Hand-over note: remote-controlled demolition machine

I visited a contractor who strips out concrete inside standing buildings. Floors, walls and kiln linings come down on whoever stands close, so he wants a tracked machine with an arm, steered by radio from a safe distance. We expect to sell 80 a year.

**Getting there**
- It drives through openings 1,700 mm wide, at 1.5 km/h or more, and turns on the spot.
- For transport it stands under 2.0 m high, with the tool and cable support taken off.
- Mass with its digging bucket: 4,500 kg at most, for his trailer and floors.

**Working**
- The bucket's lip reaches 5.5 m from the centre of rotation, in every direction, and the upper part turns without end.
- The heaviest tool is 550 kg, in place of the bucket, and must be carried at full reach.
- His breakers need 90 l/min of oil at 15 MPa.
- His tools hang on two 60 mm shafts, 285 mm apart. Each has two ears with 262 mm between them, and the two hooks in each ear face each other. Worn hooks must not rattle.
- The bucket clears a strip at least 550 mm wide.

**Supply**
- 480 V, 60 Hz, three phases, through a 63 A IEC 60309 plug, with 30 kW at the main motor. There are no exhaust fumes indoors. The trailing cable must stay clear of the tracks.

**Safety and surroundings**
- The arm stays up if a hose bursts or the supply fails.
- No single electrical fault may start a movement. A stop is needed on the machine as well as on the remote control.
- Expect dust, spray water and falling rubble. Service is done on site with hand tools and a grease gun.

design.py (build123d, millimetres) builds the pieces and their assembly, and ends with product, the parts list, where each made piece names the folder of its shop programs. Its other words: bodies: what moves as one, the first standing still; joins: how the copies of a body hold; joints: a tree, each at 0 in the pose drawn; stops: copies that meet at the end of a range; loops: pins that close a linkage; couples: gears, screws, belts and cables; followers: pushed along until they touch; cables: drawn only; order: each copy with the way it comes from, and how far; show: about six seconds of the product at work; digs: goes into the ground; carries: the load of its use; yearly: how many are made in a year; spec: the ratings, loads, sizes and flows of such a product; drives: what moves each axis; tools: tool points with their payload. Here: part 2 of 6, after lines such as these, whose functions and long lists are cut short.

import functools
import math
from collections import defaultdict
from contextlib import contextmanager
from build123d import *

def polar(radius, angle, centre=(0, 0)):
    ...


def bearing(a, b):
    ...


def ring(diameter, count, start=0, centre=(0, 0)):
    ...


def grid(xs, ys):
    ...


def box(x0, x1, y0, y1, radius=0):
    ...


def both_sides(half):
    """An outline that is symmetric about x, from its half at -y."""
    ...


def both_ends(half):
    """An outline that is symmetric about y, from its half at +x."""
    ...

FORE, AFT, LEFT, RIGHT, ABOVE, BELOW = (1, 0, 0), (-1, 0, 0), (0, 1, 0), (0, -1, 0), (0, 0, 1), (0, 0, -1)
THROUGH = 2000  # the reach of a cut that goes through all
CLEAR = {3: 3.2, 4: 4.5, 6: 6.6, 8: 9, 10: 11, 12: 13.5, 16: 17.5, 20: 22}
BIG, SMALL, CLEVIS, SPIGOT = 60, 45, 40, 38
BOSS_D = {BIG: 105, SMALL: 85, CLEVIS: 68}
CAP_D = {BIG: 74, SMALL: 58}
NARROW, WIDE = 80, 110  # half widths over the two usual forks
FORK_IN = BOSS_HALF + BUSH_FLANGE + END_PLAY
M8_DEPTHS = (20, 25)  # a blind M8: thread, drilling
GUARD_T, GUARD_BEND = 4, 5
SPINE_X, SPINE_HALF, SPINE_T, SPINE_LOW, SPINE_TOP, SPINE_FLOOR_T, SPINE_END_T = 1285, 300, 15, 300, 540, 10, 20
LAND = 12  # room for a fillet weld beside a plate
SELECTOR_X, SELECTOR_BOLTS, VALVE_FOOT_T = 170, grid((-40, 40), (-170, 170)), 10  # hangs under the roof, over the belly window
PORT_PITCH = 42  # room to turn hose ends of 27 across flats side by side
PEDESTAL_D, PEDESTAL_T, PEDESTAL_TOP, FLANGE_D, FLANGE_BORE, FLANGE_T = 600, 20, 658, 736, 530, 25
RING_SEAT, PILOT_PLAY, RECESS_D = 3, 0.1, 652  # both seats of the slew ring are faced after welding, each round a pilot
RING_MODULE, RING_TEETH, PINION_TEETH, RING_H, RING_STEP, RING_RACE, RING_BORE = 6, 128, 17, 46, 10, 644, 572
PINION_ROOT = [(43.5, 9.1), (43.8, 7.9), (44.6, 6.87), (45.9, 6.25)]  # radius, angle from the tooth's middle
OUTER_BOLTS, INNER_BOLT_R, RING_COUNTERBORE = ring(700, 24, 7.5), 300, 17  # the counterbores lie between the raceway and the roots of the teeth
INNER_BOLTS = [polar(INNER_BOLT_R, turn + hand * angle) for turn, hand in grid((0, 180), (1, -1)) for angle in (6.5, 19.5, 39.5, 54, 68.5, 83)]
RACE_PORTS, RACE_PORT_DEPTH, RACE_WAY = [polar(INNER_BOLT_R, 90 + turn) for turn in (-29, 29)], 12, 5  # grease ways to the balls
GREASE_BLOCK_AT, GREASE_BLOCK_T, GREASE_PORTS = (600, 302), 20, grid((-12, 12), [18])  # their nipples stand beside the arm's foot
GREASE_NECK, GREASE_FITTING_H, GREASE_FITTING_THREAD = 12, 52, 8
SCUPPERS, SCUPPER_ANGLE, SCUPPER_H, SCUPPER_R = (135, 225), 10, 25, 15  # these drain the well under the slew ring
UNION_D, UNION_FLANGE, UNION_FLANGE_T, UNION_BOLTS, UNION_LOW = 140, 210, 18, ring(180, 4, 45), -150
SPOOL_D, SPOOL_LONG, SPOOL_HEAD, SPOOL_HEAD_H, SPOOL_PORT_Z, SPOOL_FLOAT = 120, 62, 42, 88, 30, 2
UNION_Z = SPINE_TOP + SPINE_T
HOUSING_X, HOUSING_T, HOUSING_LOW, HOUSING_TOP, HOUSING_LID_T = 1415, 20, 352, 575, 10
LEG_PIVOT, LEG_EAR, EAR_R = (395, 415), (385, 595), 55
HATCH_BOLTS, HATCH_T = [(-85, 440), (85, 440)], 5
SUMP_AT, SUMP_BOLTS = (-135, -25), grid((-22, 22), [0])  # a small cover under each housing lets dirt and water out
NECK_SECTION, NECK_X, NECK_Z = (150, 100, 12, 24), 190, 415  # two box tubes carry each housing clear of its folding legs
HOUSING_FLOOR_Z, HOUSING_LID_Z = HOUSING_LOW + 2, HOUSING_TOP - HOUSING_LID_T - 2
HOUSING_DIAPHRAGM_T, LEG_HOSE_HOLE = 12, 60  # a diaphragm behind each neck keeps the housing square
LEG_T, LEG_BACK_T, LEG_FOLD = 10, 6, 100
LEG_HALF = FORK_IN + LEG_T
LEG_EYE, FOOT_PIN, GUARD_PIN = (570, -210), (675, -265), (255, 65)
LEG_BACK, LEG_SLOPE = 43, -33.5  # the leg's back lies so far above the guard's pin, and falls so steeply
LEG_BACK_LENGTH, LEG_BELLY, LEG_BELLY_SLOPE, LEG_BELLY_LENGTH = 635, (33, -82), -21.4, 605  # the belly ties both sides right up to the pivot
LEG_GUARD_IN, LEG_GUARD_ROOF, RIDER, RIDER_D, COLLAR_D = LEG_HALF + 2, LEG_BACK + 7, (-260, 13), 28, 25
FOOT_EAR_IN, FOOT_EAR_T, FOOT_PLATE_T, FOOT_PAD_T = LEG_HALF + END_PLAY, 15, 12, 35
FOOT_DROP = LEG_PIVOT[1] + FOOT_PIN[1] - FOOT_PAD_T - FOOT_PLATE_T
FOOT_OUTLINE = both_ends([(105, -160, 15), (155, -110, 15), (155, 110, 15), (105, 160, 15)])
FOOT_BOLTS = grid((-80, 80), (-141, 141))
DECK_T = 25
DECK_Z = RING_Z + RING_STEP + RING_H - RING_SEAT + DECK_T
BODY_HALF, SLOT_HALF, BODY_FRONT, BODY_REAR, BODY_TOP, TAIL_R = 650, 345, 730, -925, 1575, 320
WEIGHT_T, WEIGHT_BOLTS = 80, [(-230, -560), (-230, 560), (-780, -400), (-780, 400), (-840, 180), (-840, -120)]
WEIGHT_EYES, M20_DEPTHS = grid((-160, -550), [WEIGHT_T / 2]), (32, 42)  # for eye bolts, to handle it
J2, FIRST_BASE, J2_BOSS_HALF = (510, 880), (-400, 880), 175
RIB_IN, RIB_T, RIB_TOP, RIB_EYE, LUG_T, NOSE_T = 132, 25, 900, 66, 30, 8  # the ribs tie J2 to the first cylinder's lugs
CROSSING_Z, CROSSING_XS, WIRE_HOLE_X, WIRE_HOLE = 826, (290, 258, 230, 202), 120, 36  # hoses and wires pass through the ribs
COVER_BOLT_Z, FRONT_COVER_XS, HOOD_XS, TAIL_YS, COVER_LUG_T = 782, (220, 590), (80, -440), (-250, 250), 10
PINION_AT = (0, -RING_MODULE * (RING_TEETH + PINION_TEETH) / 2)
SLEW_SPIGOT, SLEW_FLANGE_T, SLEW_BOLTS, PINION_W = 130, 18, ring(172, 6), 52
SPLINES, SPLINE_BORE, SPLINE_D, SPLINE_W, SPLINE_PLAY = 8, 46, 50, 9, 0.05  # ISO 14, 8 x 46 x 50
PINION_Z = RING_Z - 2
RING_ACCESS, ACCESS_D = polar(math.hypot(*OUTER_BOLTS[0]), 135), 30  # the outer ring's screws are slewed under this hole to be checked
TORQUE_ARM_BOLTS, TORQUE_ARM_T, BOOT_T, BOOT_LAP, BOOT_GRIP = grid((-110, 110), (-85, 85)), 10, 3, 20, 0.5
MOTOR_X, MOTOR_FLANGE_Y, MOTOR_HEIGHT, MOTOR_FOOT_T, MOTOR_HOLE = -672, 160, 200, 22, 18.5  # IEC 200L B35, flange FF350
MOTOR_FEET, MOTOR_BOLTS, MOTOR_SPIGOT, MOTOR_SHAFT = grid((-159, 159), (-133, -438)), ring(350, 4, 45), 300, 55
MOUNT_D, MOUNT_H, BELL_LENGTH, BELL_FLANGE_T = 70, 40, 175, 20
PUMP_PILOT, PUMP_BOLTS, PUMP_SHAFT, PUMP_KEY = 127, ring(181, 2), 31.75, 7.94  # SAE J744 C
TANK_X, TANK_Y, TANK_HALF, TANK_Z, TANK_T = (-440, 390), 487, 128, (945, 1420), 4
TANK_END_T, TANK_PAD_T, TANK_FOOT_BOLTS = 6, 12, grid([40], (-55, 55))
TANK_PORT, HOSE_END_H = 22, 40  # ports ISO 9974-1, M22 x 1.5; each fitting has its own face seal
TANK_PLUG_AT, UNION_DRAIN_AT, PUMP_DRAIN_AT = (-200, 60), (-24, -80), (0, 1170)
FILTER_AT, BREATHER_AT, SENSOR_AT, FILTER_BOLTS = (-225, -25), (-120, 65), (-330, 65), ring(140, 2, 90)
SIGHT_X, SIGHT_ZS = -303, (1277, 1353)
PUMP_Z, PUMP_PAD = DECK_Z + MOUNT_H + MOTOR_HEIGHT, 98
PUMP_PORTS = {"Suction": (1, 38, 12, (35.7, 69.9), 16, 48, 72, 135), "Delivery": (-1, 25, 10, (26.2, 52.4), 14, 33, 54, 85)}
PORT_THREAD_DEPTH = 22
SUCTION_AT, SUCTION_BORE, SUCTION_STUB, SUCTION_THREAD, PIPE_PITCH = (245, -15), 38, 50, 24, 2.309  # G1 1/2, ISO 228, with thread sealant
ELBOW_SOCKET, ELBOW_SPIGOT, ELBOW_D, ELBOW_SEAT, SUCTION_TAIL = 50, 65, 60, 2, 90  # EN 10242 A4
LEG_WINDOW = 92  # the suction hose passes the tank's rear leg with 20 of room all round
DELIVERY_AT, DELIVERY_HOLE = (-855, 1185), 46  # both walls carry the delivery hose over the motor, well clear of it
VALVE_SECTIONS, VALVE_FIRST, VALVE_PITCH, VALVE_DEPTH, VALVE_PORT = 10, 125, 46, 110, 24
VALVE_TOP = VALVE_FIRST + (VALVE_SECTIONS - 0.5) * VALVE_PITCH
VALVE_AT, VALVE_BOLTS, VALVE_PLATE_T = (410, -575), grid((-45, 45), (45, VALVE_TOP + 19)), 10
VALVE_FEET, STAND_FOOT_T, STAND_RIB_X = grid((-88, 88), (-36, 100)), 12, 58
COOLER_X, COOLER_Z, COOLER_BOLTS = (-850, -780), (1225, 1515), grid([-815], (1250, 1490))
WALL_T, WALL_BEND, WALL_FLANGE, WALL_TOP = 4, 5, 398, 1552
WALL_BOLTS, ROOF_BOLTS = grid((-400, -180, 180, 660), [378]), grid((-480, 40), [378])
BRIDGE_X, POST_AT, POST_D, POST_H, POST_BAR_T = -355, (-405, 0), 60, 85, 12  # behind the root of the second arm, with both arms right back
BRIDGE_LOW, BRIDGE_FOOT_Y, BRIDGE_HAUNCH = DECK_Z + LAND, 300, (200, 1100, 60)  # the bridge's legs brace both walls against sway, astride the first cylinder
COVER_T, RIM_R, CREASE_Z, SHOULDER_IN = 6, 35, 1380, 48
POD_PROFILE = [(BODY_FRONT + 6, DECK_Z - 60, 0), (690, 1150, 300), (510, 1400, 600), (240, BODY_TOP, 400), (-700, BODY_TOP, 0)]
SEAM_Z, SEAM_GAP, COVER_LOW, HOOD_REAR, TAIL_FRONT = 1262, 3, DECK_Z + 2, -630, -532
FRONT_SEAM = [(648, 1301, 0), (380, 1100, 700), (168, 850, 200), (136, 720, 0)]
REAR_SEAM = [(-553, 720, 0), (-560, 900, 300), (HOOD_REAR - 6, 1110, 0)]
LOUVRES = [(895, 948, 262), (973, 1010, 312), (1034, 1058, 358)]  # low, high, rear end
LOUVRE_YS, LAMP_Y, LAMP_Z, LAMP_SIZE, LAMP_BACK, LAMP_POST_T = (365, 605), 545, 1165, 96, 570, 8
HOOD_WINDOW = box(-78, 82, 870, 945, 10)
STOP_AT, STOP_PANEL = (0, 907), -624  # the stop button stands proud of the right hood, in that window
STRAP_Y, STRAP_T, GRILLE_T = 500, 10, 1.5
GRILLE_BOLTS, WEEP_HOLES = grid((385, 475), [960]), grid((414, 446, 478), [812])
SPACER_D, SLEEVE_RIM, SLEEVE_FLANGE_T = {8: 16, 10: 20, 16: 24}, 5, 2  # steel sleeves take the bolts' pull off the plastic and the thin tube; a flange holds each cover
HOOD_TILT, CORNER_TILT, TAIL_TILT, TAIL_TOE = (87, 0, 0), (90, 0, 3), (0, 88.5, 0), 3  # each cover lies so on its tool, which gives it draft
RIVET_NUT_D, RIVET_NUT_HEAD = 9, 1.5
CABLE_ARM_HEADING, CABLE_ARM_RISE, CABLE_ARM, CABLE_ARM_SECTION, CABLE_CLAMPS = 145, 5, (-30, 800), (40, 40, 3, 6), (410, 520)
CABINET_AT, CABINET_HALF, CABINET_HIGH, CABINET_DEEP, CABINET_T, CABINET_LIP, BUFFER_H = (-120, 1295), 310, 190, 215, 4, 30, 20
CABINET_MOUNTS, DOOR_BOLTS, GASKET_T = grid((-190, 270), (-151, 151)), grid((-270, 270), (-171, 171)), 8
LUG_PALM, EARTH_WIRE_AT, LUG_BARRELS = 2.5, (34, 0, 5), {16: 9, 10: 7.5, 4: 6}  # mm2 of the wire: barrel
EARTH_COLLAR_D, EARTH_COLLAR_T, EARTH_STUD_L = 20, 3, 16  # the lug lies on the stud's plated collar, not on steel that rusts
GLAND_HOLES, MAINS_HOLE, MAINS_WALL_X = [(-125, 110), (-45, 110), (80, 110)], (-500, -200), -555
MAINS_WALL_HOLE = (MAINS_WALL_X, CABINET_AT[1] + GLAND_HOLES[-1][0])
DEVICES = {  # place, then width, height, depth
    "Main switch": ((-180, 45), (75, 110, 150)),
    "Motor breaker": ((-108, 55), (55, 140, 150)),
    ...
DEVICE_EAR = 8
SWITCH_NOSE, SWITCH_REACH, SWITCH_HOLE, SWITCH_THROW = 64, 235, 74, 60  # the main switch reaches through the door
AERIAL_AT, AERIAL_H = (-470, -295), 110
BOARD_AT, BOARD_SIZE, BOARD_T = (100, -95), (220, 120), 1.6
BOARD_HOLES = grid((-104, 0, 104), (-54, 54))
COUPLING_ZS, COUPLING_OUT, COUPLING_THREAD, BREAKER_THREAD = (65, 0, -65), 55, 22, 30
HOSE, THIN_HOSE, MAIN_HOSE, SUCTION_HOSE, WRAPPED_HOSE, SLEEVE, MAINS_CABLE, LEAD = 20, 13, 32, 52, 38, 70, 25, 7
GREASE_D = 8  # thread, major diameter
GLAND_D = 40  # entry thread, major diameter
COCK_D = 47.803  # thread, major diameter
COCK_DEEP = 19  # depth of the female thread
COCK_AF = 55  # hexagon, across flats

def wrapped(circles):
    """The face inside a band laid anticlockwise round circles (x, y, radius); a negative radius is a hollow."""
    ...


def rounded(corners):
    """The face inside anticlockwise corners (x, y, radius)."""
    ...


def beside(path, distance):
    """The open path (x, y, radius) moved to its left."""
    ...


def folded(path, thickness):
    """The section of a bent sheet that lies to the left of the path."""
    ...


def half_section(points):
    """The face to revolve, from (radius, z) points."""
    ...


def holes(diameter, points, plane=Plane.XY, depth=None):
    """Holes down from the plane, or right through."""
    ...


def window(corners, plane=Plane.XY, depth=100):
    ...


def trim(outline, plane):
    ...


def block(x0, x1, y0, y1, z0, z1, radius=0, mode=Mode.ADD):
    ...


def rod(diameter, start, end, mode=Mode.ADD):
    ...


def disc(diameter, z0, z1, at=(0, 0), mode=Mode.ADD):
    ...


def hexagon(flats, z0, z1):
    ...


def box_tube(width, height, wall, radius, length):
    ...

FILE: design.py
def make_pedestal():
    with BuildPart() as shell:
        disc(PEDESTAL_D, 0, PEDESTAL_TOP - UNION_Z)
        holes(PEDESTAL_D - 2 * PEDESTAL_T, [(0, 0)])
        for angle in SCUPPERS:
            for reach in (PEDESTAL_D / 2 - 2 * PEDESTAL_T, PEDESTAL_D / 2 + PEDESTAL_T):
                with BuildSketch(Plane.YZ.rotated((0, 0, angle)).offset(reach)):
                    RectangleRounded(2 * reach * math.tan(math.radians(SCUPPER_ANGLE / 2)), 2 * SCUPPER_H, SCUPPER_R)
            loft(mode=Mode.SUBTRACT)
    return shell.part


def make_pedestal_flange():
    with BuildPart() as flange:
        disc(FLANGE_D, 0, FLANGE_T - RING_SEAT)
        disc(RING_RACE - PILOT_PLAY, 0, FLANGE_T)
        holes(FLANGE_BORE, [(0, 0)])
        holes(16, OUTER_BOLTS)
    return flange.part


def gear_face(teeth, backlash):
    """Involute teeth of 20 degrees, the first on +x; a pinion has the round roots that the hob leaves."""
    pitch = RING_MODULE * teeth / 2
    base, root, tip = pitch * math.cos(math.radians(20)), pitch - 1.25 * RING_MODULE, pitch + RING_MODULE

    def involute(radius):
        pressure = math.acos(min(base / radius, 1))
        return math.tan(pressure) - pressure

    start = max(base, root)
    radii = [start + (tip - start) * (k / 5) ** 1.5 for k in range(6)]
    flank = PINION_ROOT * (start > root) + [(r, math.degrees((math.pi * RING_MODULE / 2 - backlash) / (2 * pitch) + involute(pitch) - involute(r))) for r in radii]
    edges = []
    for k in range(teeth):
        middle = 360 * k / teeth
        edges += [Edge.make_spline([Vector(polar(r, middle + hand * angle)) for r, angle in flank]) for hand in (-1, 1)]
        edges.append(Edge.make_three_point_arc(*[polar(tip, middle + hand * flank[-1][1]) for hand in (-1, 0, 1)]))
        edges.append(Edge.make_three_point_arc(*[polar(root, middle + 180 / teeth + hand * (180 / teeth - flank[0][1])) for hand in (-1, 0, 1)]))
    return Face(Wire.combine(edges)[0])


def make_slew_ring_outer():
    with BuildPart() as race:
        extrude(gear_face(RING_TEETH, 0.2), amount=RING_H, dir=(0, 0, 1))
        holes(RING_RACE, [(0, 0)])
        holes(CLEAR[16], OUTER_BOLTS)
        holes(26, OUTER_BOLTS, Plane.XY.offset(RING_H), RING_COUNTERBORE)
    return race.part


def make_slew_ring_inner():
    with BuildPart() as race:
        disc(RING_RACE - 0.1, RING_STEP, RING_STEP + RING_H)
        holes(RING_BORE, [(0, 0)])
        holes(16, INNER_BOLTS)
        top, balls = Plane.XY.offset(RING_STEP + RING_H), (RING_STEP + RING_H) / 2
        holes(GREASE_D, RACE_PORTS, top, RACE_PORT_DEPTH)
        holes(GREASE_D - 1, RACE_PORTS, top, balls + RACE_WAY)
        for point in RACE_PORTS:
            rod(RACE_WAY, (*point, balls), (*polar(RING_RACE, bearing((0, 0), point)), balls), Mode.SUBTRACT)
    return race.part


def make_union_housing():
    with BuildPart() as housing:
        disc(UNION_D, UNION_LOW, 60)
        disc(UNION_FLANGE, 0, UNION_FLANGE_T)
        disc(60, UNION_LOW - 35, UNION_LOW)  # slip ring; its lead comes down the spool
        disc(80.1, -130, 60, mode=Mode.SUBTRACT)
        disc(91, -130, -120, mode=Mode.SUBTRACT)
        holes(CLEAR[12], UNION_BOLTS)
    return housing.part


def make_union_spool():
    deck = DECK_Z - UNION_Z
    with BuildPart() as spool:
        disc(90, -129.8, -120.2)  # thrust collar
        disc(80, -120.2, 60.2)
        disc(SPOOL_D, 60.2, deck)
        block(-SPOOL_LONG, SPOOL_LONG, -SPOOL_HEAD, SPOOL_HEAD, deck, deck + SPOOL_HEAD_H, 4)  # port block
    return spool.part


# ---- Outriggers


def make_housing_plate():
    half = [(*LEG_PIVOT, LEG_PIVOT[1] - HOUSING_LOW), (*LEG_EAR, EAR_R), (225, HOUSING_TOP + 100, -100)]
    with BuildPart() as plate:
        extrude(wrapped(both_ends(half)), amount=HOUSING_T)
        holes(BOSS_D[SMALL] + 0.4, [LEG_PIVOT, (-LEG_PIVOT[0], LEG_PIVOT[1])])
        holes(CLEVIS, [LEG_EAR, (-LEG_EAR[0], LEG_EAR[1])])
        window(box(-65, 65, 395, 480, 20))
        holes(10, HATCH_BOLTS)
    return plate.part


def make_housing_lid():
    with BuildPart() as plate:
        block(-235, 235, HOUSING_T - NARROW, NARROW - HOUSING_T, 0, HOUSING_LID_T)
    return plate.part


def make_housing_floor():
    with BuildPart() as plate:
        add(make_housing_lid())
        holes(20, [SUMP_AT])
        holes(8, SUMP_BOLTS, Plane((*SUMP_AT, 0)))
    return plate.part


def make_housing_diaphragm():
    with BuildPart() as plate:  # its corners clear the seams of floor and lid
        block(HOUSING_T - NARROW, NARROW - HOUSING_T, HOUSING_FLOOR_Z + HOUSING_LID_T, HOUSING_LID_Z, 0, HOUSING_DIAPHRAGM_T, LAND)
        holes(LEG_HOSE_HOLE, [(0, NECK_Z)])
    return plate.part


def make_sump_cover():
    with BuildPart() as plate:
        block(-36, 36, -22, 22, 0, HATCH_T, 6)
        holes(CLEAR[8], SUMP_BOLTS)
    return plate.part


def make_housing_neck():
    return box_tube(*NECK_SECTION, HOUSING_X - NARROW - SPINE_X + LAND)


def make_housing_hatch():
    with BuildPart() as plate:
        block(-105, 105, 383, 497, 0, HATCH_T, 20)
        holes(CLEAR[10], HATCH_BOLTS)
    return plate.part


def make_leg_side():
    toe = polar(LEG_BACK - 12, LEG_SLOPE + 90, polar(LEG_BACK_LENGTH - 10, LEG_SLOPE, GUARD_PIN))
    with BuildPart() as plate:
        extrude(wrapped([(0, 0, 70), (*FOOT_PIN, 70), (760, -305, 25), (*toe, 12), (*GUARD_PIN, LEG_BACK), (170, 105, -35)]), amount=LEG_T)
        holes(SMALL, [(0, 0)])
        holes(CLEVIS, [LEG_EYE])
        holes(BOSS_D[CLEVIS] + 0.4, [FOOT_PIN])
        holes(10, [GUARD_PIN])
    return plate.part


def make_leg_back():
    with BuildPart() as plate:
        block(0, LEG_BACK_LENGTH - 10, -FORK_IN, FORK_IN, 0, LEG_BACK_T)
    return plate.part


def make_leg_belly():
    with BuildPart() as plate:
        block(0, LEG_BELLY_LENGTH, -FORK_IN, FORK_IN, 0, LEG_T)
    return plate.part


def make_leg_ring():
    with BuildPart() as washer:
        disc(110, 0, WIDE - LEG_HALF)
        holes(SMALL, [(0, 0)])
    return washer.part


def channel(inside, roof, low):
    """The section of a guard: a U that opens downward."""
    y, z, radius = inside + GUARD_T, roof + GUARD_T, GUARD_BEND + GUARD_T
    return Plane.YZ * folded([(y, low, 0), (y, z, radius), (-y, z, radius), (-y, low, 0)], GUARD_T)


def make_leg_guard():
    cheek = [(-272, 60, 0), (-272, 42, 5), (-298, -24, 30), (-222, -110, 12), (-75, -38, 40), (28, -30, 26), (28, 28, 24), (-25, 28, 5), (-25, 60, 0)]
    with BuildPart() as guard:  # drawn about its pin, x along the leg's back
        extrude(channel(LEG_GUARD_IN, LEG_GUARD_ROOF, -150), amount=400, both=True)
        trim(rounded(cheek), Plane.XZ)
        holes(COLLAR_D + 0.5, [(0, 0)], Plane.XZ)
        holes(CLEAR[8], [RIDER], Plane.XZ)
    return guard.part


def make_guard_rider():
    with BuildPart() as bar:
        disc(RIDER_D, -LEG_GUARD_IN, LEG_GUARD_IN)
        for hand in (1, -1):
            for size, depth in zip((8, 6.8), M8_DEPTHS):
                disc(size, hand * LEG_GUARD_IN, hand * (LEG_GUARD_IN - depth), mode=Mode.SUBTRACT)
    return bar.part


def make_guard_collar():
    with BuildPart() as collar:
        disc(COLLAR_D, 0, 7)
        disc(COLLAR_D + 9, 7, 10)
        holes(10.5, [(0, 0)])
    return collar.part


def make_foot_plate():
    with BuildPart() as plate:
        extrude(rounded(FOOT_OUTLINE), amount=FOOT_PLATE_T)
        holes(CLEAR[10], FOOT_BOLTS)
    return plate.part


def make_foot_ear():
    with BuildPart() as ear:
        extrude(wrapped([(-112, -FOOT_DROP, 0), (112, -FOOT_DROP, 0), (0, 0, 55)]), amount=FOOT_EAR_T)
        holes(CLEVIS, [(0, 0)])
    return ear.part


def make_foot_pad():
    with BuildPart() as pad:
        extrude(rounded(FOOT_OUTLINE), amount=-FOOT_PAD_T)
        chamfer(pad.edges().group_by(Axis.Z)[0], 12)
        holes(10, FOOT_BOLTS, depth=18)
    return pad.part


# ---- Slewing frame


def make_deck():
    with BuildPart() as plate:
        extrude(rounded(both_sides([(BODY_REAR, -BODY_HALF, TAIL_R), (BODY_FRONT + 2, -BODY_HALF, RIM_R), (BODY_FRONT + 2, 15 - SLOT_HALF, 15), (630, -260, 40)])), amount=DECK_T)
        with BuildSketch():  # seat of the slew ring
            Circle(RECESS_D / 2)
            Circle((RING_BORE - PILOT_PLAY) / 2, mode=Mode.SUBTRACT)
        extrude(amount=RING_SEAT, mode=Mode.SUBTRACT)
        holes(UNION_FLANGE + 10, [(0, 0)])  # the union comes out upward
        holes(CLEAR[16], INNER_BOLTS)
        holes(GREASE_NECK + 2, RACE_PORTS)
        holes(ACCESS_D, [RING_ACCESS])
        holes(SLEW_SPIGOT, [PINION_AT])
        holes(12, SLEW_BOLTS, Plane((*PINION_AT, 0)))
        holes(12, VALVE_FEET, Plane((*VALVE_AT, 0)))
        holes(CLEAR[20], WEIGHT_BOLTS)
        holes(16, [(MOTOR_X + x, MOTOR_FLANGE_Y + y) for x, y in MOTOR_FEET])
        holes(10, TORQUE_ARM_BOLTS + deck_bolts("walls") + deck_bolts("tank") + deck_bolts("lamps") + deck_bolts("stop"))
    return plate.part


def deck_bolts(of):
    return {"walls": [(x, hand * y) for x, y in WALL_BOLTS for hand in (1, -1)],
            "tank": [(end + way * x, TANK_Y + y) for end, way in zip(TANK_X, (-1, 1)) for x, y in TANK_FOOT_BOLTS],
            "lamps": [(LAMP_BACK + 35, hand * LAMP_Y + y) for hand in (1, -1) for y in (-20, 20)],
            "stop": [(STOP_AT[0] + x, STOP_PANEL + 40) for x in (-25, 25)]}[of]


def make_deck_bung():
    with BuildPart() as bung:
        disc(ACCESS_D + 0.4, -12, 0)
        disc(ACCESS_D + 8, 0, 3)
    return bung.part


def make_counterweight():
    with BuildPart() as slab:
        extrude(rounded(both_sides([(BODY_REAR + 20, 12 - BODY_HALF, TAIL_R), (-40, 12 - BODY_HALF, 20), (-40, -540, 20), (-95, -480, 30)])), amount=WEIGHT_T)
        holes(800, [(0, 0)])
        holes(20, WEIGHT_BOLTS, Plane.XY.offset(WEIGHT_T), 42)
        holes(17.5, WEIGHT_BOLTS)
        for point, hand in grid(WEIGHT_EYES, (1, -1)):
            for size, depth in zip((20, 17.5), M20_DEPTHS):
                holes(size, [(0, 0)], Plane(outward(point, hand * (BODY_HALF - 12))), depth)
    return slab.part


def make_deck_rib():
    front, rear, top = J2[0] + RIB_EYE, FIRST_BASE[0] - RIB_EYE, J2[1] + RIB_EYE
    with BuildPart() as plate:
        extrude(rounded([(rear, DECK_Z, 0), (front, DECK_Z, 0), (front, top, 64), (J2[0] - 50, top, 60), (415, RIB_TOP, 60),
                         (-280, RIB_TOP, 100), (-370, top, 64), (rear, top, 64)]), amount=RIB_T)
        holes(BOSS_D[BIG] + 0.4, [J2])
        holes(CAP_D[BIG] + 16, [FIRST_BASE])  # room for the pin's cap, and for a weld round it
        holes(WIRE_HOLE, [(WIRE_HOLE_X, CROSSING_Z)])
        window(box(-PORT_PITCH - 16, PORT_PITCH + 16, DECK_Z + SPOOL_PORT_Z - 13, DECK_Z + SPOOL_PORT_Z + PORT_PITCH + 13, 13))  # hoses pass to the rotary union
        window(box(CROSSING_XS[-1] - 16, CROSSING_XS[0] + 18, CROSSING_Z - 17, CROSSING_Z + 17, 16))
    return plate.part


def make_rib_grommet():
    with BuildPart() as grommet:
        disc(WIRE_HOLE + 0.4, -RIB_T, 0)
        disc(WIRE_HOLE + 10, 0, 3)
        holes(WIRE_HOLE - 8, [(0, 0)])
    return grommet.part


def make_bracket_nose():
    reach = RIB_EYE + NOSE_T
    with BuildPart() as plate:
        extrude(folded([(J2[0] + reach, DECK_Z, 0), (J2[0] + reach, J2[1] + reach, 64 + NOSE_T), (J2[0] - 20, J2[1] + reach, 0)], NOSE_T), amount=J2_BOSS_HALF - 3, both=True)
        rod(20, (J2[0], J2[1] - 20, 0), (J2[0] + 100, J2[1] - 20, 0), Mode.SUBTRACT)  # for the grease gun
    return plate.part


def make_deck_lug():
    with BuildPart() as plate:
        extrude(wrapped([(-462, DECK_Z, 0), (-328, DECK_Z, 0), (*FIRST_BASE, 62)]), amount=LUG_T)
        holes(BIG, [FIRST_BASE])
    return plate.part


def make_cover_lug():
    with BuildPart() as plate:
        extrude(rounded([(-25, DECK_Z, 0), (25, DECK_Z, 0), (25, COVER_BOLT_Z + 22, 12), (-25, COVER_BOLT_Z + 22, 12)]), amount=COVER_LUG_T)
        holes(10, [(0, COVER_BOLT_Z)])
    return plate.part


def make_slew_drive_case():
    with BuildPart() as case:
        disc(SLEW_SPIGOT - PILOT_PLAY, -DECK_T, 0)
        disc(200, 0, SLEW_FLANGE_T)
        disc(134, SLEW_FLANGE_T, 150)  # two planetary stages
        disc(120, 150, 200)  # brake
        block(-48, 48, -48, 48, 200, 315, 14)  # orbital motor
        block(48, 72, -38, 38, 215, 290, 4)  # cross-port relief valves
        disc(60.1, -DECK_T, 80.2, mode=Mode.SUBTRACT)
        holes(CLEAR[12], SLEW_BOLTS)
    return case.part


def spline_outline(play):
    """The corners of the splines: with play in the hub, with less than none on the shaft."""
    half, root, tip = (SPLINE_W + play) / 2, SPLINE_BORE / 2 - 3, SPLINE_D / 2 + 6 * play
    return [tuple(Vector(corner).rotate(Axis.Z, 360 * k / SPLINES))[:2] for k in range(SPLINES) for corner in ((root, -half), (tip, -half), (tip, half), (root, half))]


def make_slew_drive_shaft():
    with BuildPart() as shaft:  # the origin is its lower end
        disc(SPLINE_BORE - SPLINE_PLAY, 0.5, PINION_W)
        extrude(Plane.XY.offset(0.5) * Face(Wire.make_polygon(spline_outline(-SPLINE_PLAY))), amount=PINION_W)
        disc(60, PINION_W, DECK_Z - PINION_Z + 80)
        disc(16, 0, 30, mode=Mode.SUBTRACT)
    return shaft.part


def make_slew_pinion():
    with BuildPart() as pinion:
        extrude(gear_face(PINION_TEETH, 0.2), amount=PINION_W, dir=(0, 0, 1))
        holes(SPLINE_BORE, [(0, 0)])
        extrude(Face(Wire.make_polygon(spline_outline(SPLINE_PLAY))), amount=PINION_W, mode=Mode.SUBTRACT)
    return pinion.part


def spool_window(room):
    window(box(-SPOOL_LONG - room, SPOOL_LONG + room, -SPOOL_HEAD - room, SPOOL_HEAD + room, 4))


def make_torque_arm():
    with BuildPart() as lid:  # shuts the deck's centre hole, bedded on sealant; it turns the union's spool, and lets it find its own centre
        block(-135, 135, LAND - RIB_IN, RIB_IN - LAND, 0, TORQUE_ARM_T, 25)
        spool_window(SPOOL_FLOAT)
        holes(CLEAR[10], TORQUE_ARM_BOLTS)
    return lid.part


def make_spool_boot():
    with BuildPart() as boot:  # grips the spool's head, and covers the gap round it
        block(-SPOOL_LONG - BOOT_LAP, SPOOL_LONG + BOOT_LAP, -SPOOL_HEAD - BOOT_LAP, SPOOL_HEAD + BOOT_LAP, 0, BOOT_T, BOOT_LAP)
        spool_window(-BOOT_GRIP)
    return boot.part


def make_grease_block():
    with BuildPart() as plate:
        extrude(rounded(both_ends([(26, 0, 0), (26, 40, 8)])), amount=GREASE_BLOCK_T)
        holes(GREASE_D, GREASE_PORTS)
    return plate.part


def make_grease_fitting():
    with BuildPart() as fitting:  # its neck reaches through the deck
        disc(GREASE_D, -GREASE_FITTING_THREAD, 0)
        disc(GREASE_NECK, 0, GREASE_FITTING_H)
        hexagon(13, DECK_T + 8, DECK_T + 16)
        holes(3, [(0, 0)])
    return fitting.part


# ---- Power unit


def make_motor_stator():
    with BuildPart() as motor:  # y points down to the feet
        disc(400, -BELL_FLANGE_T, 0)
        disc(MOTOR_SPIGOT, 0, 5)
        disc(310, -520, -BELL_FLANGE_T)
        with BuildSketch(Plane.XY.offset(-70)):
            with PolarLocations(165, 27, 140, 270):
                Rectangle(40, 6)
        extrude(amount=-450)
        revolve(half_section([(0, -500), (190, -500), (190, -605), (155, -640), (0, -640)]), Axis.Z)  # fan cowl
        for hand in (1, -1):
            block(*sorted((hand * 85, hand * 190)), MOTOR_HEIGHT - MOTOR_FOOT_T, MOTOR_HEIGHT, -475, -95)
            block(*sorted((hand * 85, hand * 115)), 90, MOTOR_HEIGHT, -475, -95)
        block(-85, 85, -262, -140, -470, -320, 10)  # terminal box
        disc(70.1, -490.2, 5, mode=Mode.SUBTRACT)
        disc(196, -412, -138, mode=Mode.SUBTRACT)
        holes(MOTOR_HOLE, MOTOR_BOLTS, depth=BELL_FLANGE_T)
        for x, z in MOTOR_FEET:
            rod(MOTOR_HOLE, (x, MOTOR_HEIGHT - MOTOR_FOOT_T, z), (x, MOTOR_HEIGHT, z), Mode.SUBTRACT)
    return motor.part


def make_motor_rotor():
    with BuildPart() as rotor:
        disc(70, -490, 5)
        disc(194, -410, -140)
        disc(MOTOR_SHAFT, 5, 110)
        block(20, 31.5, -8, 8, 15, 105)  # its key
    return rotor.part


def make_motor_mount():
    with BuildPart() as mount:
        disc(MOUNT_D, 0, MOUNT_H)
        disc(16, -20, 0)
        disc(16, MOUNT_H - 20, MOUNT_H, mode=Mode.SUBTRACT)
    return mount.part


def make_shaft_coupling():
    with BuildPart() as coupling:
        disc(98, 45, 168)
        disc(120, 92, 138)
        disc(MOTOR_SHAFT, 45, 110, mode=Mode.SUBTRACT)
        block(20, 31.8, -8, 8, 45, 110, mode=Mode.SUBTRACT)
        disc(PUMP_SHAFT, 125, 168, mode=Mode.SUBTRACT)
        block(10, 19.6, -PUMP_KEY / 2, PUMP_KEY / 2, 125, 168, mode=Mode.SUBTRACT)
    return coupling.part


def make_bell_housing():
    with BuildPart() as bell:
        revolve(half_section([(MOTOR_SPIGOT / 2, 0), (200, 0), (200, BELL_FLANGE_T), (158, BELL_FLANGE_T), (112, BELL_LENGTH), (PUMP_PILOT / 2, BELL_LENGTH),
                              (PUMP_PILOT / 2, BELL_LENGTH - 28), (108, BELL_LENGTH - 28), (MOTOR_SPIGOT / 2, 8)]), Axis.Z)
        holes(CLEAR[16], MOTOR_BOLTS)
        holes(16, PUMP_BOLTS, Plane.XY.offset(BELL_LENGTH), 28)
    return bell.part

def pump_port(name):
    """The face of a port, in the pump's frame. Its x points the way that the elbow turns."""
    hand = PUMP_PORTS[name][0]
    return Plane((0, hand * PUMP_PAD, TANK_Y - MOTOR_FLANGE_Y - BELL_LENGTH), x_dir=(hand, 0, 0), z_dir=(0, hand, 0))


def port_screws(name):
    return grid(*[(-pitch / 2, pitch / 2) for pitch in PUMP_PORTS[name][3]])


def port_flange(name):
    screw, (x, y) = PUMP_PORTS[name][2], port_screws(name)[-1]
    return wrapped([(x, y, screw), (-x, y, screw), (0, 0, y + 2), (-x, -y, screw), (x, -y, screw), (0, 0, y + 2)])


def make_pump_case():
    with BuildPart() as pump:
        disc(PUMP_PILOT, -6, 0)
        extrude(wrapped([(*PUMP_BOLTS[0], 20), (0, 0, 76), (*PUMP_BOLTS[1], 20), (0, 0, 76)]), amount=BELL_FLANGE_T)
        disc(140, BELL_FLANGE_T, 85)
        block(-72, 72, -88, 88, 85, 225, 30)
        block(-114, -72, -30, 30, 90, 200, 5)  # load-sensing regulator
        for name, (_, bore, screw, *_) in PUMP_PORTS.items():
            extrude(pump_port(name) * port_flange(name), amount=-20)
            holes(bore, [(0, 0)], pump_port(name), 35)
            holes(screw, port_screws(name), pump_port(name), PORT_THREAD_DEPTH)
        disc(PUMP_SHAFT + 0.1, -6, 200.2, mode=Mode.SUBTRACT)
        disc(102, 94, 176, mode=Mode.SUBTRACT)
        holes(CLEAR[16], PUMP_BOLTS, Plane.XY.offset(BELL_FLANGE_T), BELL_FLANGE_T)
    return pump.part


def make_flange_elbow(name):
    _, bore, screw, _, flange, tube, rise, reach = PUMP_PORTS[name]
    bend = rise - flange
    with BuildPart() as elbow:
        extrude(port_flange(name), amount=flange)
        holes(bore, [(0, 0)])
        holes(CLEAR[screw], port_screws(name))
        with BuildSketch(Plane.XY.offset(flange)):
            Circle(tube / 2)
            Circle(bore / 2, mode=Mode.SUBTRACT)
        revolve(axis=Axis((bend, 0, flange), LEFT), revolution_arc=90)
        rod(tube + 10, (bend, 0, rise), (reach, 0, rise))  # the hose's ferrule
        rod(bore, (bend, 0, rise), (reach, 0, rise), Mode.SUBTRACT)
    return elbow.part


def make_pump_shaft():
    with BuildPart() as shaft:
        disc(PUMP_SHAFT, -50, 200)
        disc(100, 95, 175)  # cylinder block
        block(10, 19.3, -PUMP_KEY / 2, PUMP_KEY / 2, -47, -12)  # its key
    return shaft.part


def make_tank_shell():
    low, high, bend = *TANK_Z, WALL_BEND + TANK_T
    with BuildPart() as shell:
        extrude(Plane.YZ.offset(TANK_X[0]) * folded([(-TANK_HALF, low, 0), (TANK_HALF, low, bend), (TANK_HALF, high, bend), (-TANK_HALF, high, 0)], TANK_T), amount=TANK_X[1] - TANK_X[0], dir=(1, 0, 0))
        lid = Plane.XY.offset(high)
        holes(101, [FILTER_AT], lid, TANK_T)
        holes(TANK_PORT + 2, [BREATHER_AT, SENSOR_AT], lid, TANK_T)
        holes(TANK_PORT + 2, [TANK_PLUG_AT, UNION_DRAIN_AT], Plane.XY.offset(low + TANK_T), TANK_T)
        holes(SUCTION_BORE, [SUCTION_AT], Plane.XY.offset(low + TANK_T), TANK_T)
        holes(CLEAR[10], grid([SIGHT_X], SIGHT_ZS), Plane.XZ)
    return shell.part


def make_tank_back():
    with BuildPart() as plate:
        block(*TANK_X, *TANK_Z, 0, TANK_T)
    return plate.part


def tank_end(leg, ports):
    with BuildPart() as plate:  # the tank lies toward -x, the foot toward +x
        extrude(Plane.XZ * folded([(0, TANK_Z[1] + 4, 0), (0, DECK_Z, 2 * TANK_END_T), (60, DECK_Z, 0)], TANK_END_T), amount=TANK_HALF + 10, both=True)
        trim(rounded(both_ends([(leg, DECK_Z - 5, 0), (leg, 850, 30), (TANK_HALF + 6, TANK_Z[0] - 15, 20), (TANK_HALF + 6, TANK_Z[1] + 4, 10)])), Plane.YZ)
        holes(CLEAR[10], TANK_FOOT_BOLTS)
        for size, port in ports:
            holes(size, [port], Plane.YZ)
    return plate.part


def make_tank_front():
    return tank_end(84, [])


def make_tank_rear():
    return tank_end(98, [(LEG_WINDOW, (0, PUMP_Z - PUMP_PAD - PUMP_PORTS["Suction"][6])), (TANK_PORT + 2, PUMP_DRAIN_AT)])


def make_suction_stub():
    with BuildPart() as pipe:
        disc(COCK_D, 0, SUCTION_STUB)
        chamfer(pipe.edges().sort_by(Axis.Z)[-1], 1.5)
        holes(SUCTION_BORE, [(0, 0)])
    return pipe.part


def make_pipe_elbow():
    floor = ELBOW_SOCKET - COCK_DEEP + ELBOW_SEAT
    with BuildPart() as elbow:  # the socket looks up, the spigot along x
        Sphere(ELBOW_D / 2 + 1, rotation=(0, 45, 180))
        disc(ELBOW_D, 0, ELBOW_SOCKET)
        rod(COCK_D, (0, 0, 0), (ELBOW_SPIGOT, 0, 0))
        Sphere(SUCTION_BORE / 2 + 3, rotation=(0, 45, 180), mode=Mode.SUBTRACT)
        disc(SUCTION_BORE, 0, floor, mode=Mode.SUBTRACT)
        disc(COCK_D, floor, ELBOW_SOCKET, mode=Mode.SUBTRACT)
        rod(SUCTION_BORE, (0, 0, 0), (ELBOW_SPIGOT, 0, 0), Mode.SUBTRACT)
    return elbow.part


def make_suction_tail():
    with BuildPart() as fitting:
        disc(COCK_D, 2 - COCK_DEEP, 30)
        hexagon(COCK_AF, 0, 16)
        disc(SUCTION_HOSE + 6, 30, SUCTION_TAIL)  # the hose's ferrule
        holes(SUCTION_BORE, [(0, 0)])
    return fitting.part


def make_port_boss():
    with BuildPart() as boss:
        disc(2 * TANK_PORT, 0, TANK_PAD_T)
        holes(TANK_PORT, [(0, 0)])
    return boss.part


def make_filter_pad():
    with BuildPart() as pad:  # the lid closes its two threads from below
        extrude(wrapped([(*FILTER_BOLTS[0], 18), (0, 0, 68), (*FILTER_BOLTS[1], 18), (0, 0, 68)]), amount=TANK_PAD_T)
        holes(101, [(0, 0)])
        holes(8, FILTER_BOLTS)
    return pad.part


def make_port_fitting(ferrule):
    with BuildPart() as fitting:
        disc(TANK_PORT, -TANK_PAD_T, 0)
        hexagon(27, 0, 10)
        if ferrule:
            disc(18, 10, HOSE_END_H)
            holes(8, [(0, 0)])
    return fitting.part


def make_return_filter():
    with BuildPart() as unit:
        disc(100, -280, 0)
        extrude(wrapped([(*FILTER_BOLTS[0], 13), (0, 0, 60), (*FILTER_BOLTS[1], 13), (0, 0, 60)]), amount=12)
        disc(112, 12, 72)
        hexagon(32, 72, 84)
        rod(46, (0, 0, 42), (-75, 0, 42))
        holes(CLEAR[8], FILTER_BOLTS)
    return unit.part


def make_tank_breather():
    with BuildPart() as breather:
        disc(22, -12, 0)
        hexagon(30, 0, 10)
        disc(60, 10, 60)
        fillet(breather.edges().sort_by(Axis.Z)[-1], 10)
    return breather.part


def make_oil_sensor():
    with BuildPart() as sensor:
        disc(18, -220, -12)
        disc(22, -12, 0)
        hexagon(30, 0, 12)
        disc(16, 12, 32)
    return sensor.part


def make_sight_glass():
    with BuildPart() as gauge:
        block(-17, 17, -55, 55, 0, 16, 10)
        holes(10.5, grid([0], (-38, 38)))
    return gauge.part


def make_valve_plate():
    with BuildPart() as plate:
        block(-75, 75, STAND_FOOT_T, VALVE_TOP + 39, 0, VALVE_PLATE_T)
        holes(10, VALVE_BOLTS)
    return plate.part


def make_stand_foot():
    with BuildPart() as plate:  # reaches under the valve block
        block(-108, 108, -60, 120, 0, STAND_FOOT_T, 12)
        holes(CLEAR[12], VALVE_FEET)
    return plate.part


def make_stand_rib():
    with BuildPart() as rib:
        extrude(rounded([(-55, STAND_FOOT_T, 0), (-VALVE_PLATE_T, STAND_FOOT_T, 0), (-VALVE_PLATE_T, VALVE_TOP, 0), (-25, VALVE_TOP, 5), (-55, 200, 50)]), amount=VALVE_PLATE_T)
    return rib.part


def make_valve_block():
    with BuildPart() as valve:
        block(-60, 60, 0, VALVE_FOOT_T, 30, VALVE_TOP + 34)
        block(-55, 55, 0, VALVE_DEPTH, 62, VALVE_FIRST - VALVE_PITCH / 2, 4)  # inlet with relief valve and pressure sensor
        for k in range(VALVE_SECTIONS):
            z = VALVE_FIRST + k * VALVE_PITCH
            block(-55, 55, 0, VALVE_DEPTH, z - VALVE_PITCH / 2 + 1, z + VALVE_PITCH / 2 - 1)
            rod(36, (-125, 50, z), (125, 50, z))  # two proportional solenoids
            for x in (-VALVE_PORT, VALVE_PORT):
                rod(26 if k else 38, (x, VALVE_DEPTH, z), (x, VALVE_DEPTH + 20, z))  # the lowest section is the breaker's
        block(-25, 25, 35, 95, VALVE_TOP - 1, VALVE_TOP + 44, 4)  # socket of the coils and the sensor
        holes(CLEAR[10], VALVE_BOLTS, Plane.XZ)
    return valve.part


def make_oil_cooler():
    half, middle = SLOT_HALF - WALL_T, sum(COOLER_Z) / 2
    with BuildPart() as cooler:
        block(COOLER_X[0] + 4, COOLER_X[1] - 4, -half + 50, half - 50, COOLER_Z[0] + 4, COOLER_Z[1] - 4)
        for hand in (1, -1):
            block(*COOLER_X, *sorted((hand * half, hand * (half - 50))), *COOLER_Z)
            for x, z in COOLER_BOLTS:
                rod(10, (x, hand * half, z), (x, hand * (half - 20), z), Mode.SUBTRACT)
        rod(276, (COOLER_X[1] - 4, 0, middle), (COOLER_X[1] + 40, 0, middle))  # fan ring
        rod(256, (COOLER_X[1] + 15, 0, middle), (COOLER_X[1] + 40, 0, middle), Mode.SUBTRACT)
        rod(110, (COOLER_X[1], 0, middle), (COOLER_X[1] + 65, 0, middle))
    return cooler.part


# ---- Electrics


def make_cabinet_body():
    y, z, bend = CABINET_HIGH, CABINET_DEEP, 2 * CABINET_T
    with BuildPart() as case:
        extrude(Plane.YZ * folded([(CABINET_LIP - y, z, 0), (-y, z, bend), (-y, 0, bend), (y, 0, bend), (y, z, bend), (y - CABINET_LIP, z, 0)], CABINET_T), amount=CABINET_HALF, both=True)
        holes(CLEAR[8], CABINET_MOUNTS, Plane.XY.offset(CABINET_T), CABINET_T)
        holes(4, [point for name in DEVICES for point in device_screws(name, DEVICES[name][0])])
        holes(3, BOARD_HOLES, Plane((*BOARD_AT, CABINET_T)), CABINET_T)
        holes(CLEAR[6], DOOR_BOLTS, Plane.XY.offset(z), CABINET_T)
    return case.part


def make_cabinet_end():
    with BuildPart() as plate:
        block(-CABINET_HIGH, CABINET_HIGH, 0, CABINET_DEEP, 0, CABINET_T, 2 * CABINET_T)
        holes(GLAND_D + 0.5, GLAND_HOLES)
    return plate.part


def make_cabinet_door():
    with BuildPart() as plate:
        block(-CABINET_HALF - CABINET_T, CABINET_HALF + CABINET_T, -CABINET_HIGH, CABINET_HIGH, 0, CABINET_T, 6)
        holes(CLEAR[6], DOOR_BOLTS)
        holes(SWITCH_HOLE, [DEVICES["Main switch"][0]])
    return plate.part


def make_cabinet_buffer():
    with BuildPart() as buffer:
        disc(30, 0, BUFFER_H)
        disc(8, 0, 9.5, mode=Mode.SUBTRACT)
        disc(8, BUFFER_H - 9.5, BUFFER_H, mode=Mode.SUBTRACT)
    return buffer.part


def make_door_gasket():
    with BuildPart() as gasket:  # drawn at its free thickness; the door seats on four nuts and squeezes it by 35%
        block(-CABINET_HALF - CABINET_T, CABINET_HALF + CABINET_T, -CABINET_HIGH + CABINET_T, CABINET_HIGH - CABINET_T, 0, GASKET_T, 6)
        window(box(12 - CABINET_HALF, CABINET_HALF - 12, CABINET_LIP - CABINET_HIGH, CABINET_HIGH - CABINET_LIP, 10))
        holes(13, DOOR_BOLTS)
    return gasket.part


def make_earth_stud():
    with BuildPart() as post:
        disc(EARTH_COLLAR_D, 0, EARTH_COLLAR_T)
        disc(8, EARTH_COLLAR_T, EARTH_COLLAR_T + EARTH_STUD_L)
    return post.part


def make_earth_lug(wire):
    with BuildPart() as lug:
        extrude(wrapped([(0, 0, 9), (18, 0, 4)]), amount=LUG_PALM)
        rod(LUG_BARRELS[wire], (14, 0, EARTH_WIRE_AT[2]), EARTH_WIRE_AT)
        holes(8.4, [(0, 0)])
    return lug.part


def device_screws(name, at=(0, 0)):
    return [(at[0], at[1] + hand * (DEVICES[name][1][1] / 2 + DEVICE_EAR)) for hand in (1, -1)]


def make_device(name):
    width, height, depth = DEVICES[name][1]
    with BuildPart() as device:
        block(-width / 2, width / 2, -height / 2 - 2 * DEVICE_EAR, height / 2 + 2 * DEVICE_EAR, 0, 5, 3)
        block(-width / 2, width / 2, -height / 2, height / 2, 5, 0.65 * depth)  # terminals on both steps
        block(-width / 2, width / 2, -0.3 * height, 0.3 * height, 0.65 * depth, depth)
        holes(CLEAR[4], device_screws(name))
    return device.part


def make_main_switch():
    with BuildPart() as switch:
        add(make_device("Main switch"))
        disc(SWITCH_NOSE, DEVICES["Main switch"][1][2], SWITCH_REACH)
        holes(12.1, [(0, 0)], Plane.XY.offset(SWITCH_REACH), 20)
    return switch.part


def make_switch_handle():
    with BuildPart() as handle:
        disc(12, -19.8, 0.2)
        disc(SWITCH_NOSE - 4, 0.2, 10)
        block(-8, 8, -28, 28, 10, 45, 6)
        holes(8, [(-14, 30)], Plane.YZ)  # for a padlock
    return handle.part


def make_switch_grommet():
    with BuildPart() as grommet:
        disc(SWITCH_HOLE + 0.4, -CABINET_T, 0)
        disc(SWITCH_HOLE + 10, 0, 4)
        holes(SWITCH_NOSE - 2, [(0, 0)])
    return grommet.part


def make_aerial():
    with BuildPart() as aerial:
        disc(COUPLING_THREAD, -20, 0)
        revolve(half_section([(0, 0), (20, 0), (20, 12), (9, 26), (6, AERIAL_H), (0, AERIAL_H)]), Axis.Z)
    return aerial.part


def make_driver_board():
    with BuildPart() as board:
        block(-BOARD_SIZE[0] / 2, BOARD_SIZE[0] / 2, -BOARD_SIZE[1] / 2, BOARD_SIZE[1] / 2, 0, BOARD_T)
        holes(CLEAR[3], BOARD_HOLES)
    return board.part


def make_stop_bracket():
    with BuildPart() as bracket:  # its face is at y = 0
        extrude(Plane.YZ * folded([(-60, DECK_Z, 0), (0, DECK_Z, WALL_BEND + WALL_T), (0, STOP_AT[1] + 42, 0)], WALL_T), amount=45, both=True)
        holes(22.3, [(0, STOP_AT[1])], Plane.XZ)
        holes(CLEAR[10], grid((-25, 25), [-40]))
    return bracket.part


def make_lamp_post():
    with BuildPart() as post:  # its face is at x = 0
        extrude(Plane.XZ * folded([(-LAMP_POST_T, LAMP_Z + 45, 0), (-LAMP_POST_T, DECK_Z, 2.5 * LAMP_POST_T), (55, DECK_Z, 0)], LAMP_POST_T), amount=38, both=True)
        holes(CLEAR[8], grid((-22, 22), [LAMP_Z]), Plane.YZ)
        holes(CLEAR[10], grid([35], (-20, 20)))
    return post.part


def make_lamp():
    half = LAMP_SIZE / 2
    with BuildPart() as lamp:
        block(-half, half, -half, half, 0, 58, 12)
        chamfer(lamp.edges().group_by(Axis.Z)[-1], 3)
        with Locations(*[(x, y, 56) for x, y in grid((-20, 20), (-20, 20))]):
            Cone(12, 17, 4, mode=Mode.SUBTRACT)  # reflectors
        for x in (-22, 22):
            disc(8, 0, 18, (x, 0), Mode.SUBTRACT)
    return lamp.part


def make_cable_post():
    with BuildPart() as post:
        disc(POST_D, 0, POST_H + 10)
        split(bisect_by=Plane(Pos(0, 0, POST_H) * Rot(0, -CABLE_ARM_RISE, 0)), keep=Keep.BOTTOM)
        for size, depth in ((16, 26), (14, 34)):
            holes(size, [(0, 0)], Plane(Pos(0, 0, POST_H) * Rot(0, -CABLE_ARM_RISE, 0)), depth)
    return post.part


def make_cable_arm():
    width, height, wall, radius = CABLE_ARM_SECTION
    with BuildPart() as tube:
        with BuildSketch(Plane.YZ.offset(CABLE_ARM[0])):
            RectangleRounded(width, height, radius)
            RectangleRounded(width - 2 * wall, height - 2 * wall, radius - wall, mode=Mode.SUBTRACT)
        extrude(amount=CABLE_ARM[1] - CABLE_ARM[0])
        holes(CLEAR[16], [(0, 0)])
        holes(RIVET_NUT_D, grid(CABLE_CLAMPS, [0]), Plane.XY.offset(height / 2), 2 * wall)
    return tube.part


def make_rivet_nut():
    with BuildPart() as nut:  # swollen in its hole; the fold behind the wall is left off
        disc(13, 0, RIVET_NUT_HEAD)
        disc(RIVET_NUT_D, -14, 0)
        holes(6, [(0, 0)])
        disc(7.2, -7.5, RIVET_NUT_HEAD, mode=Mode.SUBTRACT)
    return nut.part


def make_cable_clamp():
    with BuildPart() as clamp:
        block(-10, 45, -16, 16, 0, 4, 3)
        rod(42, (15, 0, 22), (45, 0, 22))
        rod(25, (15, 0, 22), (45, 0, 22), Mode.SUBTRACT)
        holes(CLEAR[6], [(0, 0)])
    return clamp.part


def make_mains_plug():
    with BuildPart() as plug:  # IEC 60309, 63 A; the cable enters at z = 0
        revolve(half_section([(0, 0), (22, 0), (30, -15), (30, -45), (42, -70), (46, -165), (56, -168), (56, -195), (35, -195), (35, -260), (31, -260), (31, -200), (0, -200)]), Axis.Z)
        for point in ring(36.5, 4):
            disc(8, -250, -200, point)
    return plug.part


# ---- Hood frame and covers


@functools.cache
def make_left_wall():
    y, top, bend = SLOT_HALF - WALL_T, BODY_TOP - COVER_T, WALL_BEND + WALL_T
    low, clear = DECK_Z - 5, DECK_Z + 45
    edge = [(-440, low, 0), (-140, low, 0), (-140, clear, 20), (140, clear, 20), (140, low, 0), (700, low, 0), (700, 780, 0), (716, 790, 5), (679, 1146, 290), (502, 1392, 590),
            (255, WALL_TOP, 300), (90, WALL_TOP, 4), (90, top + 5, 0), (-530, top + 5, 0), (-530, WALL_TOP, 4), (-850, WALL_TOP, 30),
            (-850, 1265, 30), (-892, 1222, 30), (-892, 1148, 30), (-835, 1148, 25), (-775, 1215, 40), (-440, 1215, 100),
            (-440, 920, 10), (-360, 920, 35), (-360, 840, 35), (-440, 840, 10)]  # the first cylinder's pin is drawn through this notch
    with BuildPart() as wall:
        extrude(Plane.YZ * folded([(WALL_FLANGE, top, 0), (y, top, bend), (y, DECK_Z, bend), (WALL_FLANGE, DECK_Z, 0)], WALL_T), amount=900, both=True)
        trim(rounded(edge), Plane.XZ)
        window([(175, 805, 30), (672, 805, 30), (640, 1135, 200), (490, 1340, 60), (175, 1340, 30)], Plane.XZ, 400)  # hoses pass to the arm
        holes(CLEAR[10], WALL_BOLTS, Plane.XY.offset(DECK_Z + WALL_T), WALL_T)
        holes(CLEAR[8], ROOF_BOLTS, Plane.XY.offset(top), WALL_T)
        holes(CLEAR[10], COOLER_BOLTS, Plane.XZ)
        holes(50, [(sum(COOLER_X) / 2, sum(COOLER_Z) / 2)], Plane.XZ)
        holes(DELIVERY_HOLE, [DELIVERY_AT], Plane.XZ)
        holes(GLAND_D + 0.5, [MAINS_WALL_HOLE], Plane.XZ)
        holes(CLEAR[8], [(CABINET_AT[0] + x, CABINET_AT[1] + z) for x, z in CABINET_MOUNTS], Plane.XZ)
    return wall.part


def mirrored(piece):
    with BuildPart() as other:
        add(mirror(piece, Plane.XZ, mode=Mode.PRIVATE))
    return other.part


def make_right_wall():
    return mirrored(make_left_wall())


def make_wall_grommet():
    with BuildPart() as grommet:  # slit, so that it goes on over the finished hose
        disc(DELIVERY_HOLE + 0.4, -2 * WALL_T, 0)
        disc(DELIVERY_HOLE + 14, 0, 6)
        holes(MAIN_HOSE, [(0, 0)])
    return grommet.part


def make_bridge():
    with BuildPart() as plate:
        extrude(Plane.XZ * folded([(BRIDGE_X, BRIDGE_LOW, 0), (BRIDGE_X, WALL_TOP, WALL_BEND + WALL_T), (-600, WALL_TOP, 0)], WALL_T), amount=SLOT_HALF - WALL_T, both=True)
        window(both_ends([(BRIDGE_FOOT_Y, BRIDGE_LOW, 0), BRIDGE_HAUNCH]), Plane.YZ.offset(BRIDGE_X))
        holes(GLAND_D + 0.5, [MAINS_HOLE])  # the mains cable goes down here
        holes(COUPLING_THREAD + 0.5, [AERIAL_AT])
    return plate.part


def make_post_bar():
    with BuildPart() as bar:  # carries the cable post's moment to both walls
        block(-38, 38, WALL_T - SLOT_HALF, SLOT_HALF - WALL_T, 0, POST_BAR_T)
    return bar.part


def flank(half, top, ribs=()):
    """The body's section from the deck to the roof: upright to the crease, then leaning in."""
    return [(half, DECK_Z - 60, 0), *ribs, (half, CREASE_Z, 150), (half - SHOULDER_IN, top, RIM_R), (0, top, 0)]


@functools.cache
def pod(inset):
    """The skin of the left half of the body, or the room so far inside it."""
    profile, section = beside(POD_PROFILE, inset), beside(flank(BODY_HALF, BODY_TOP)[:3], inset)
    beyond = (*polar(100, bearing(*section[-2:]), section[-1]), 0)
    with BuildPart() as skin:
        extrude(Plane.XZ.offset(-SLOT_HALF + 30) * rounded(profile + [(profile[-1][0], profile[0][1], 0)]), amount=400, dir=(0, 1, 0))
        trim(rounded([(0, 600, 0), (section[0][0], 600, 0), section[1], beyond, (0, beyond[1], 0)]), Plane.YZ)
        rim = [edge for edge in skin.edges() if edge.bounding_box().min.Y > BODY_HALF - 2 * SHOULDER_IN and edge.bounding_box().max.X > 0
               and edge.bounding_box().max.Z > DECK_Z and (edge.bounding_box().min.X > 0 or edge.center().Z > BODY_TOP - 2 * COVER_T)]
        fillet(rim, RIM_R - inset)
    return skin.part


def strap_plane():
    """On the sloping front, over the seam: x across, y up the slope, z outward."""
    a, b = POD_PROFILE[1:3]
    slope = bearing(a, b)
    x, z = polar((SEAM_Z + 26 - a[1]) / math.sin(math.radians(slope)), slope, a)
    normal = polar(1, slope - 90)
    return Plane((x, STRAP_Y, z), x_dir=(0, 1, 0), z_dir=(normal[0], 0, normal[1]))


def hood_front():
    a, b = beside(POD_PROFILE, COVER_T)[1:3]
    return round(a[0] + (SEAM_Z + 1 - a[1]) * (b[0] - a[0]) / (b[1] - a[1]), 1)


def pull(tilt):
    """The way in which a cover leaves its tool, and along which it is trimmed."""
    return (Rot(*tilt).inverse() * Pos(*ABOVE)).position


def cut_off(point, toward):
    split(bisect_by=Plane(point, z_dir=toward), keep=Keep.BOTTOM)


def rout(cuts, plane, way, depth):
    extrude([plane * rounded(cut) for cut in cuts], amount=depth, dir=way, both=True, mode=Mode.SUBTRACT)


def hood_cuts(left):
    """What the router takes out of a hood's side: two corners, and windows."""
    seam = [(FRONT_SEAM[0][0], SEAM_Z + 2.5, 0), (594, SEAM_Z + 2.5, 10), *beside(FRONT_SEAM, -SEAM_GAP)[1:]]
    corners = [seam + [(seam[0][0], seam[-1][1], 0)], REAR_SEAM + [(HOOD_REAR - 6, REAR_SEAM[0][1], 0)]]
    x, z = [a + b for a, b in zip(CABINET_AT, DEVICES["Main switch"][0])]
    other = {"slot of the oil gauge": box(SIGHT_X - 13, SIGHT_X + 13, 1268, 1362, 10)} if left else {"window of the main switch": box(x - 60, x + 60, z - 55, z + 55, 20)}
    return corners, {"window of the grip" if left else "window of the stop button": HOOD_WINDOW, **other}


def hood(left):
    corners, windows = hood_cuts(left)
    with BuildPart() as shell:
        add(pod(0))
        add(pod(COVER_T), mode=Mode.SUBTRACT)
        block(HOOD_REAR, hood_front(), 0, THROUGH, 0, THROUGH, mode=Mode.INTERSECT)
        cut_off((0, SLOT_HALF - 10, BODY_TOP), -pull(HOOD_TILT))
        cut_off((0, BODY_HALF, COVER_LOW), pull(HOOD_TILT).cross(Vector(FORE)))
        rout([*corners, *windows.values()], Plane.XZ.offset(-BODY_HALF), pull(HOOD_TILT), RIM_R)
        holes(SPACER_D[10], grid(HOOD_XS, [COVER_BOLT_Z]), Plane.XZ)
        holes(SPACER_D[8], ROOF_BOLTS)
        holes(SPACER_D[8], [(0, 0)], strap_plane(), 2 * COVER_T)
    return shell.part


def make_left_hood():
    return hood(True)


def make_right_hood():
    return mirrored(hood(False))


def front_cover_cuts():
    """What the router takes out of a front cover: a corner and louvres from the side (x, z), louvres and a window from the front (y, z)."""
    slots = [[(rear, low, 8), (672 - (low - 895) / 10, low, 8), (672 - (high - 895) / 10, high, 8), (rear + 0.85 * (high - low), high, 8)] for low, high, rear in LOUVRES]
    lamp = box(LAMP_Y - 56, LAMP_Y + 56, LAMP_Z - 54, LAMP_Z + 56, 12)
    corner = FRONT_SEAM[::-1] + [(FRONT_SEAM[-1][0] - 1, FRONT_SEAM[0][1], 0)]
    return [corner], slots, [box(*LOUVRE_YS, low, high, 8) for low, high, _ in LOUVRES] + [lamp]


@functools.cache
def make_left_front_cover():
    corner, louvres, ahead = front_cover_cuts()
    with BuildPart() as shell:
        add(pod(0))
        add(pod(COVER_T), mode=Mode.SUBTRACT)
        block(FRONT_SEAM[-1][0] + 2, THROUGH, 0, THROUGH, COVER_LOW, SEAM_Z, mode=Mode.INTERSECT)
        cut_off((BODY_FRONT, SLOT_HALF - 1, 0), -pull(CORNER_TILT))
        rout(corner + louvres, Plane.XZ.offset(-BODY_HALF), pull(CORNER_TILT), RIM_R)
        rout(ahead, Plane.YZ.offset(BODY_FRONT), FORE, 120)
        holes(SPACER_D[10], grid(FRONT_COVER_XS, [COVER_BOLT_Z]), Plane.XZ)
        holes(CLEAR[6], GRILLE_BOLTS + WEEP_HOLES, Plane.XZ)
    return shell.part


def make_right_front_cover():
    return mirrored(make_left_front_cover())


def make_spacer(size, length):
    with BuildPart() as sleeve:
        disc(SPACER_D[size] - 0.2, -length, 0)
        holes(size + 0.4, [(0, 0)])
    return sleeve.part


def make_cover_sleeve(size):
    with BuildPart() as sleeve:
        add(make_spacer(size, COVER_T))
        disc(SPACER_D[size] + 2 * SLEEVE_RIM, 0, SLEEVE_FLANGE_T)
        holes(size + 0.4, [(0, 0)])
    return sleeve.part


def make_hood_grip():
    (x0, z0, radius), _, (x1, z1, _), _ = HOOD_WINDOW
    with BuildPart() as grip:  # the hood's face is at z = 0
        block(x0 - 3, x1 + 3, z0 - 3, z1 + 3, -1.5, 0, radius + 3)
        block(x0 + 0.5, x1 - 0.5, z0 + 0.5, z1 - 0.5, 0, 24, radius)
        block(x0 + 3, x1 - 3, z0 + 3, z1 - 3, -1.5, 21, radius - 3, Mode.SUBTRACT)
    return grip.part


def make_seam_strap():
    with BuildPart() as plate:
        block(-30, 30, -78, 16, 0, STRAP_T, 6)
        holes(8, [(0, 0)])
    return plate.part


def grille(corners, bars, bolts=()):
    with BuildPart() as sheet:
        extrude(rounded(corners), amount=GRILLE_T)
        with BuildSketch():
            for low, high, start, end in bars:
                with Locations(*[(x, (low + high) / 2) for x in range(start, end, 14)]):
                    Rectangle(7, high - low)
        extrude(amount=GRILLE_T, mode=Mode.SUBTRACT)
        if bolts:
            holes(CLEAR[6], bolts)
    return sheet.part


def make_side_grille():
    return grille([(225, 878, 5), (680, 878, 5), (660, 1072, 5), (372, 1072, 5)], [(low, high, rear + 25, 655) for low, high, rear in LOUVRES], GRILLE_BOLTS)


def make_front_grille():
    half = (LOUVRE_YS[1] - LOUVRE_YS[0]) // 2
    return grille(box(-half - 8, half + 8, 0, 190, 5), [(low - 878, high - 878, 8 - half, half) for low, high, _ in LOUVRES])
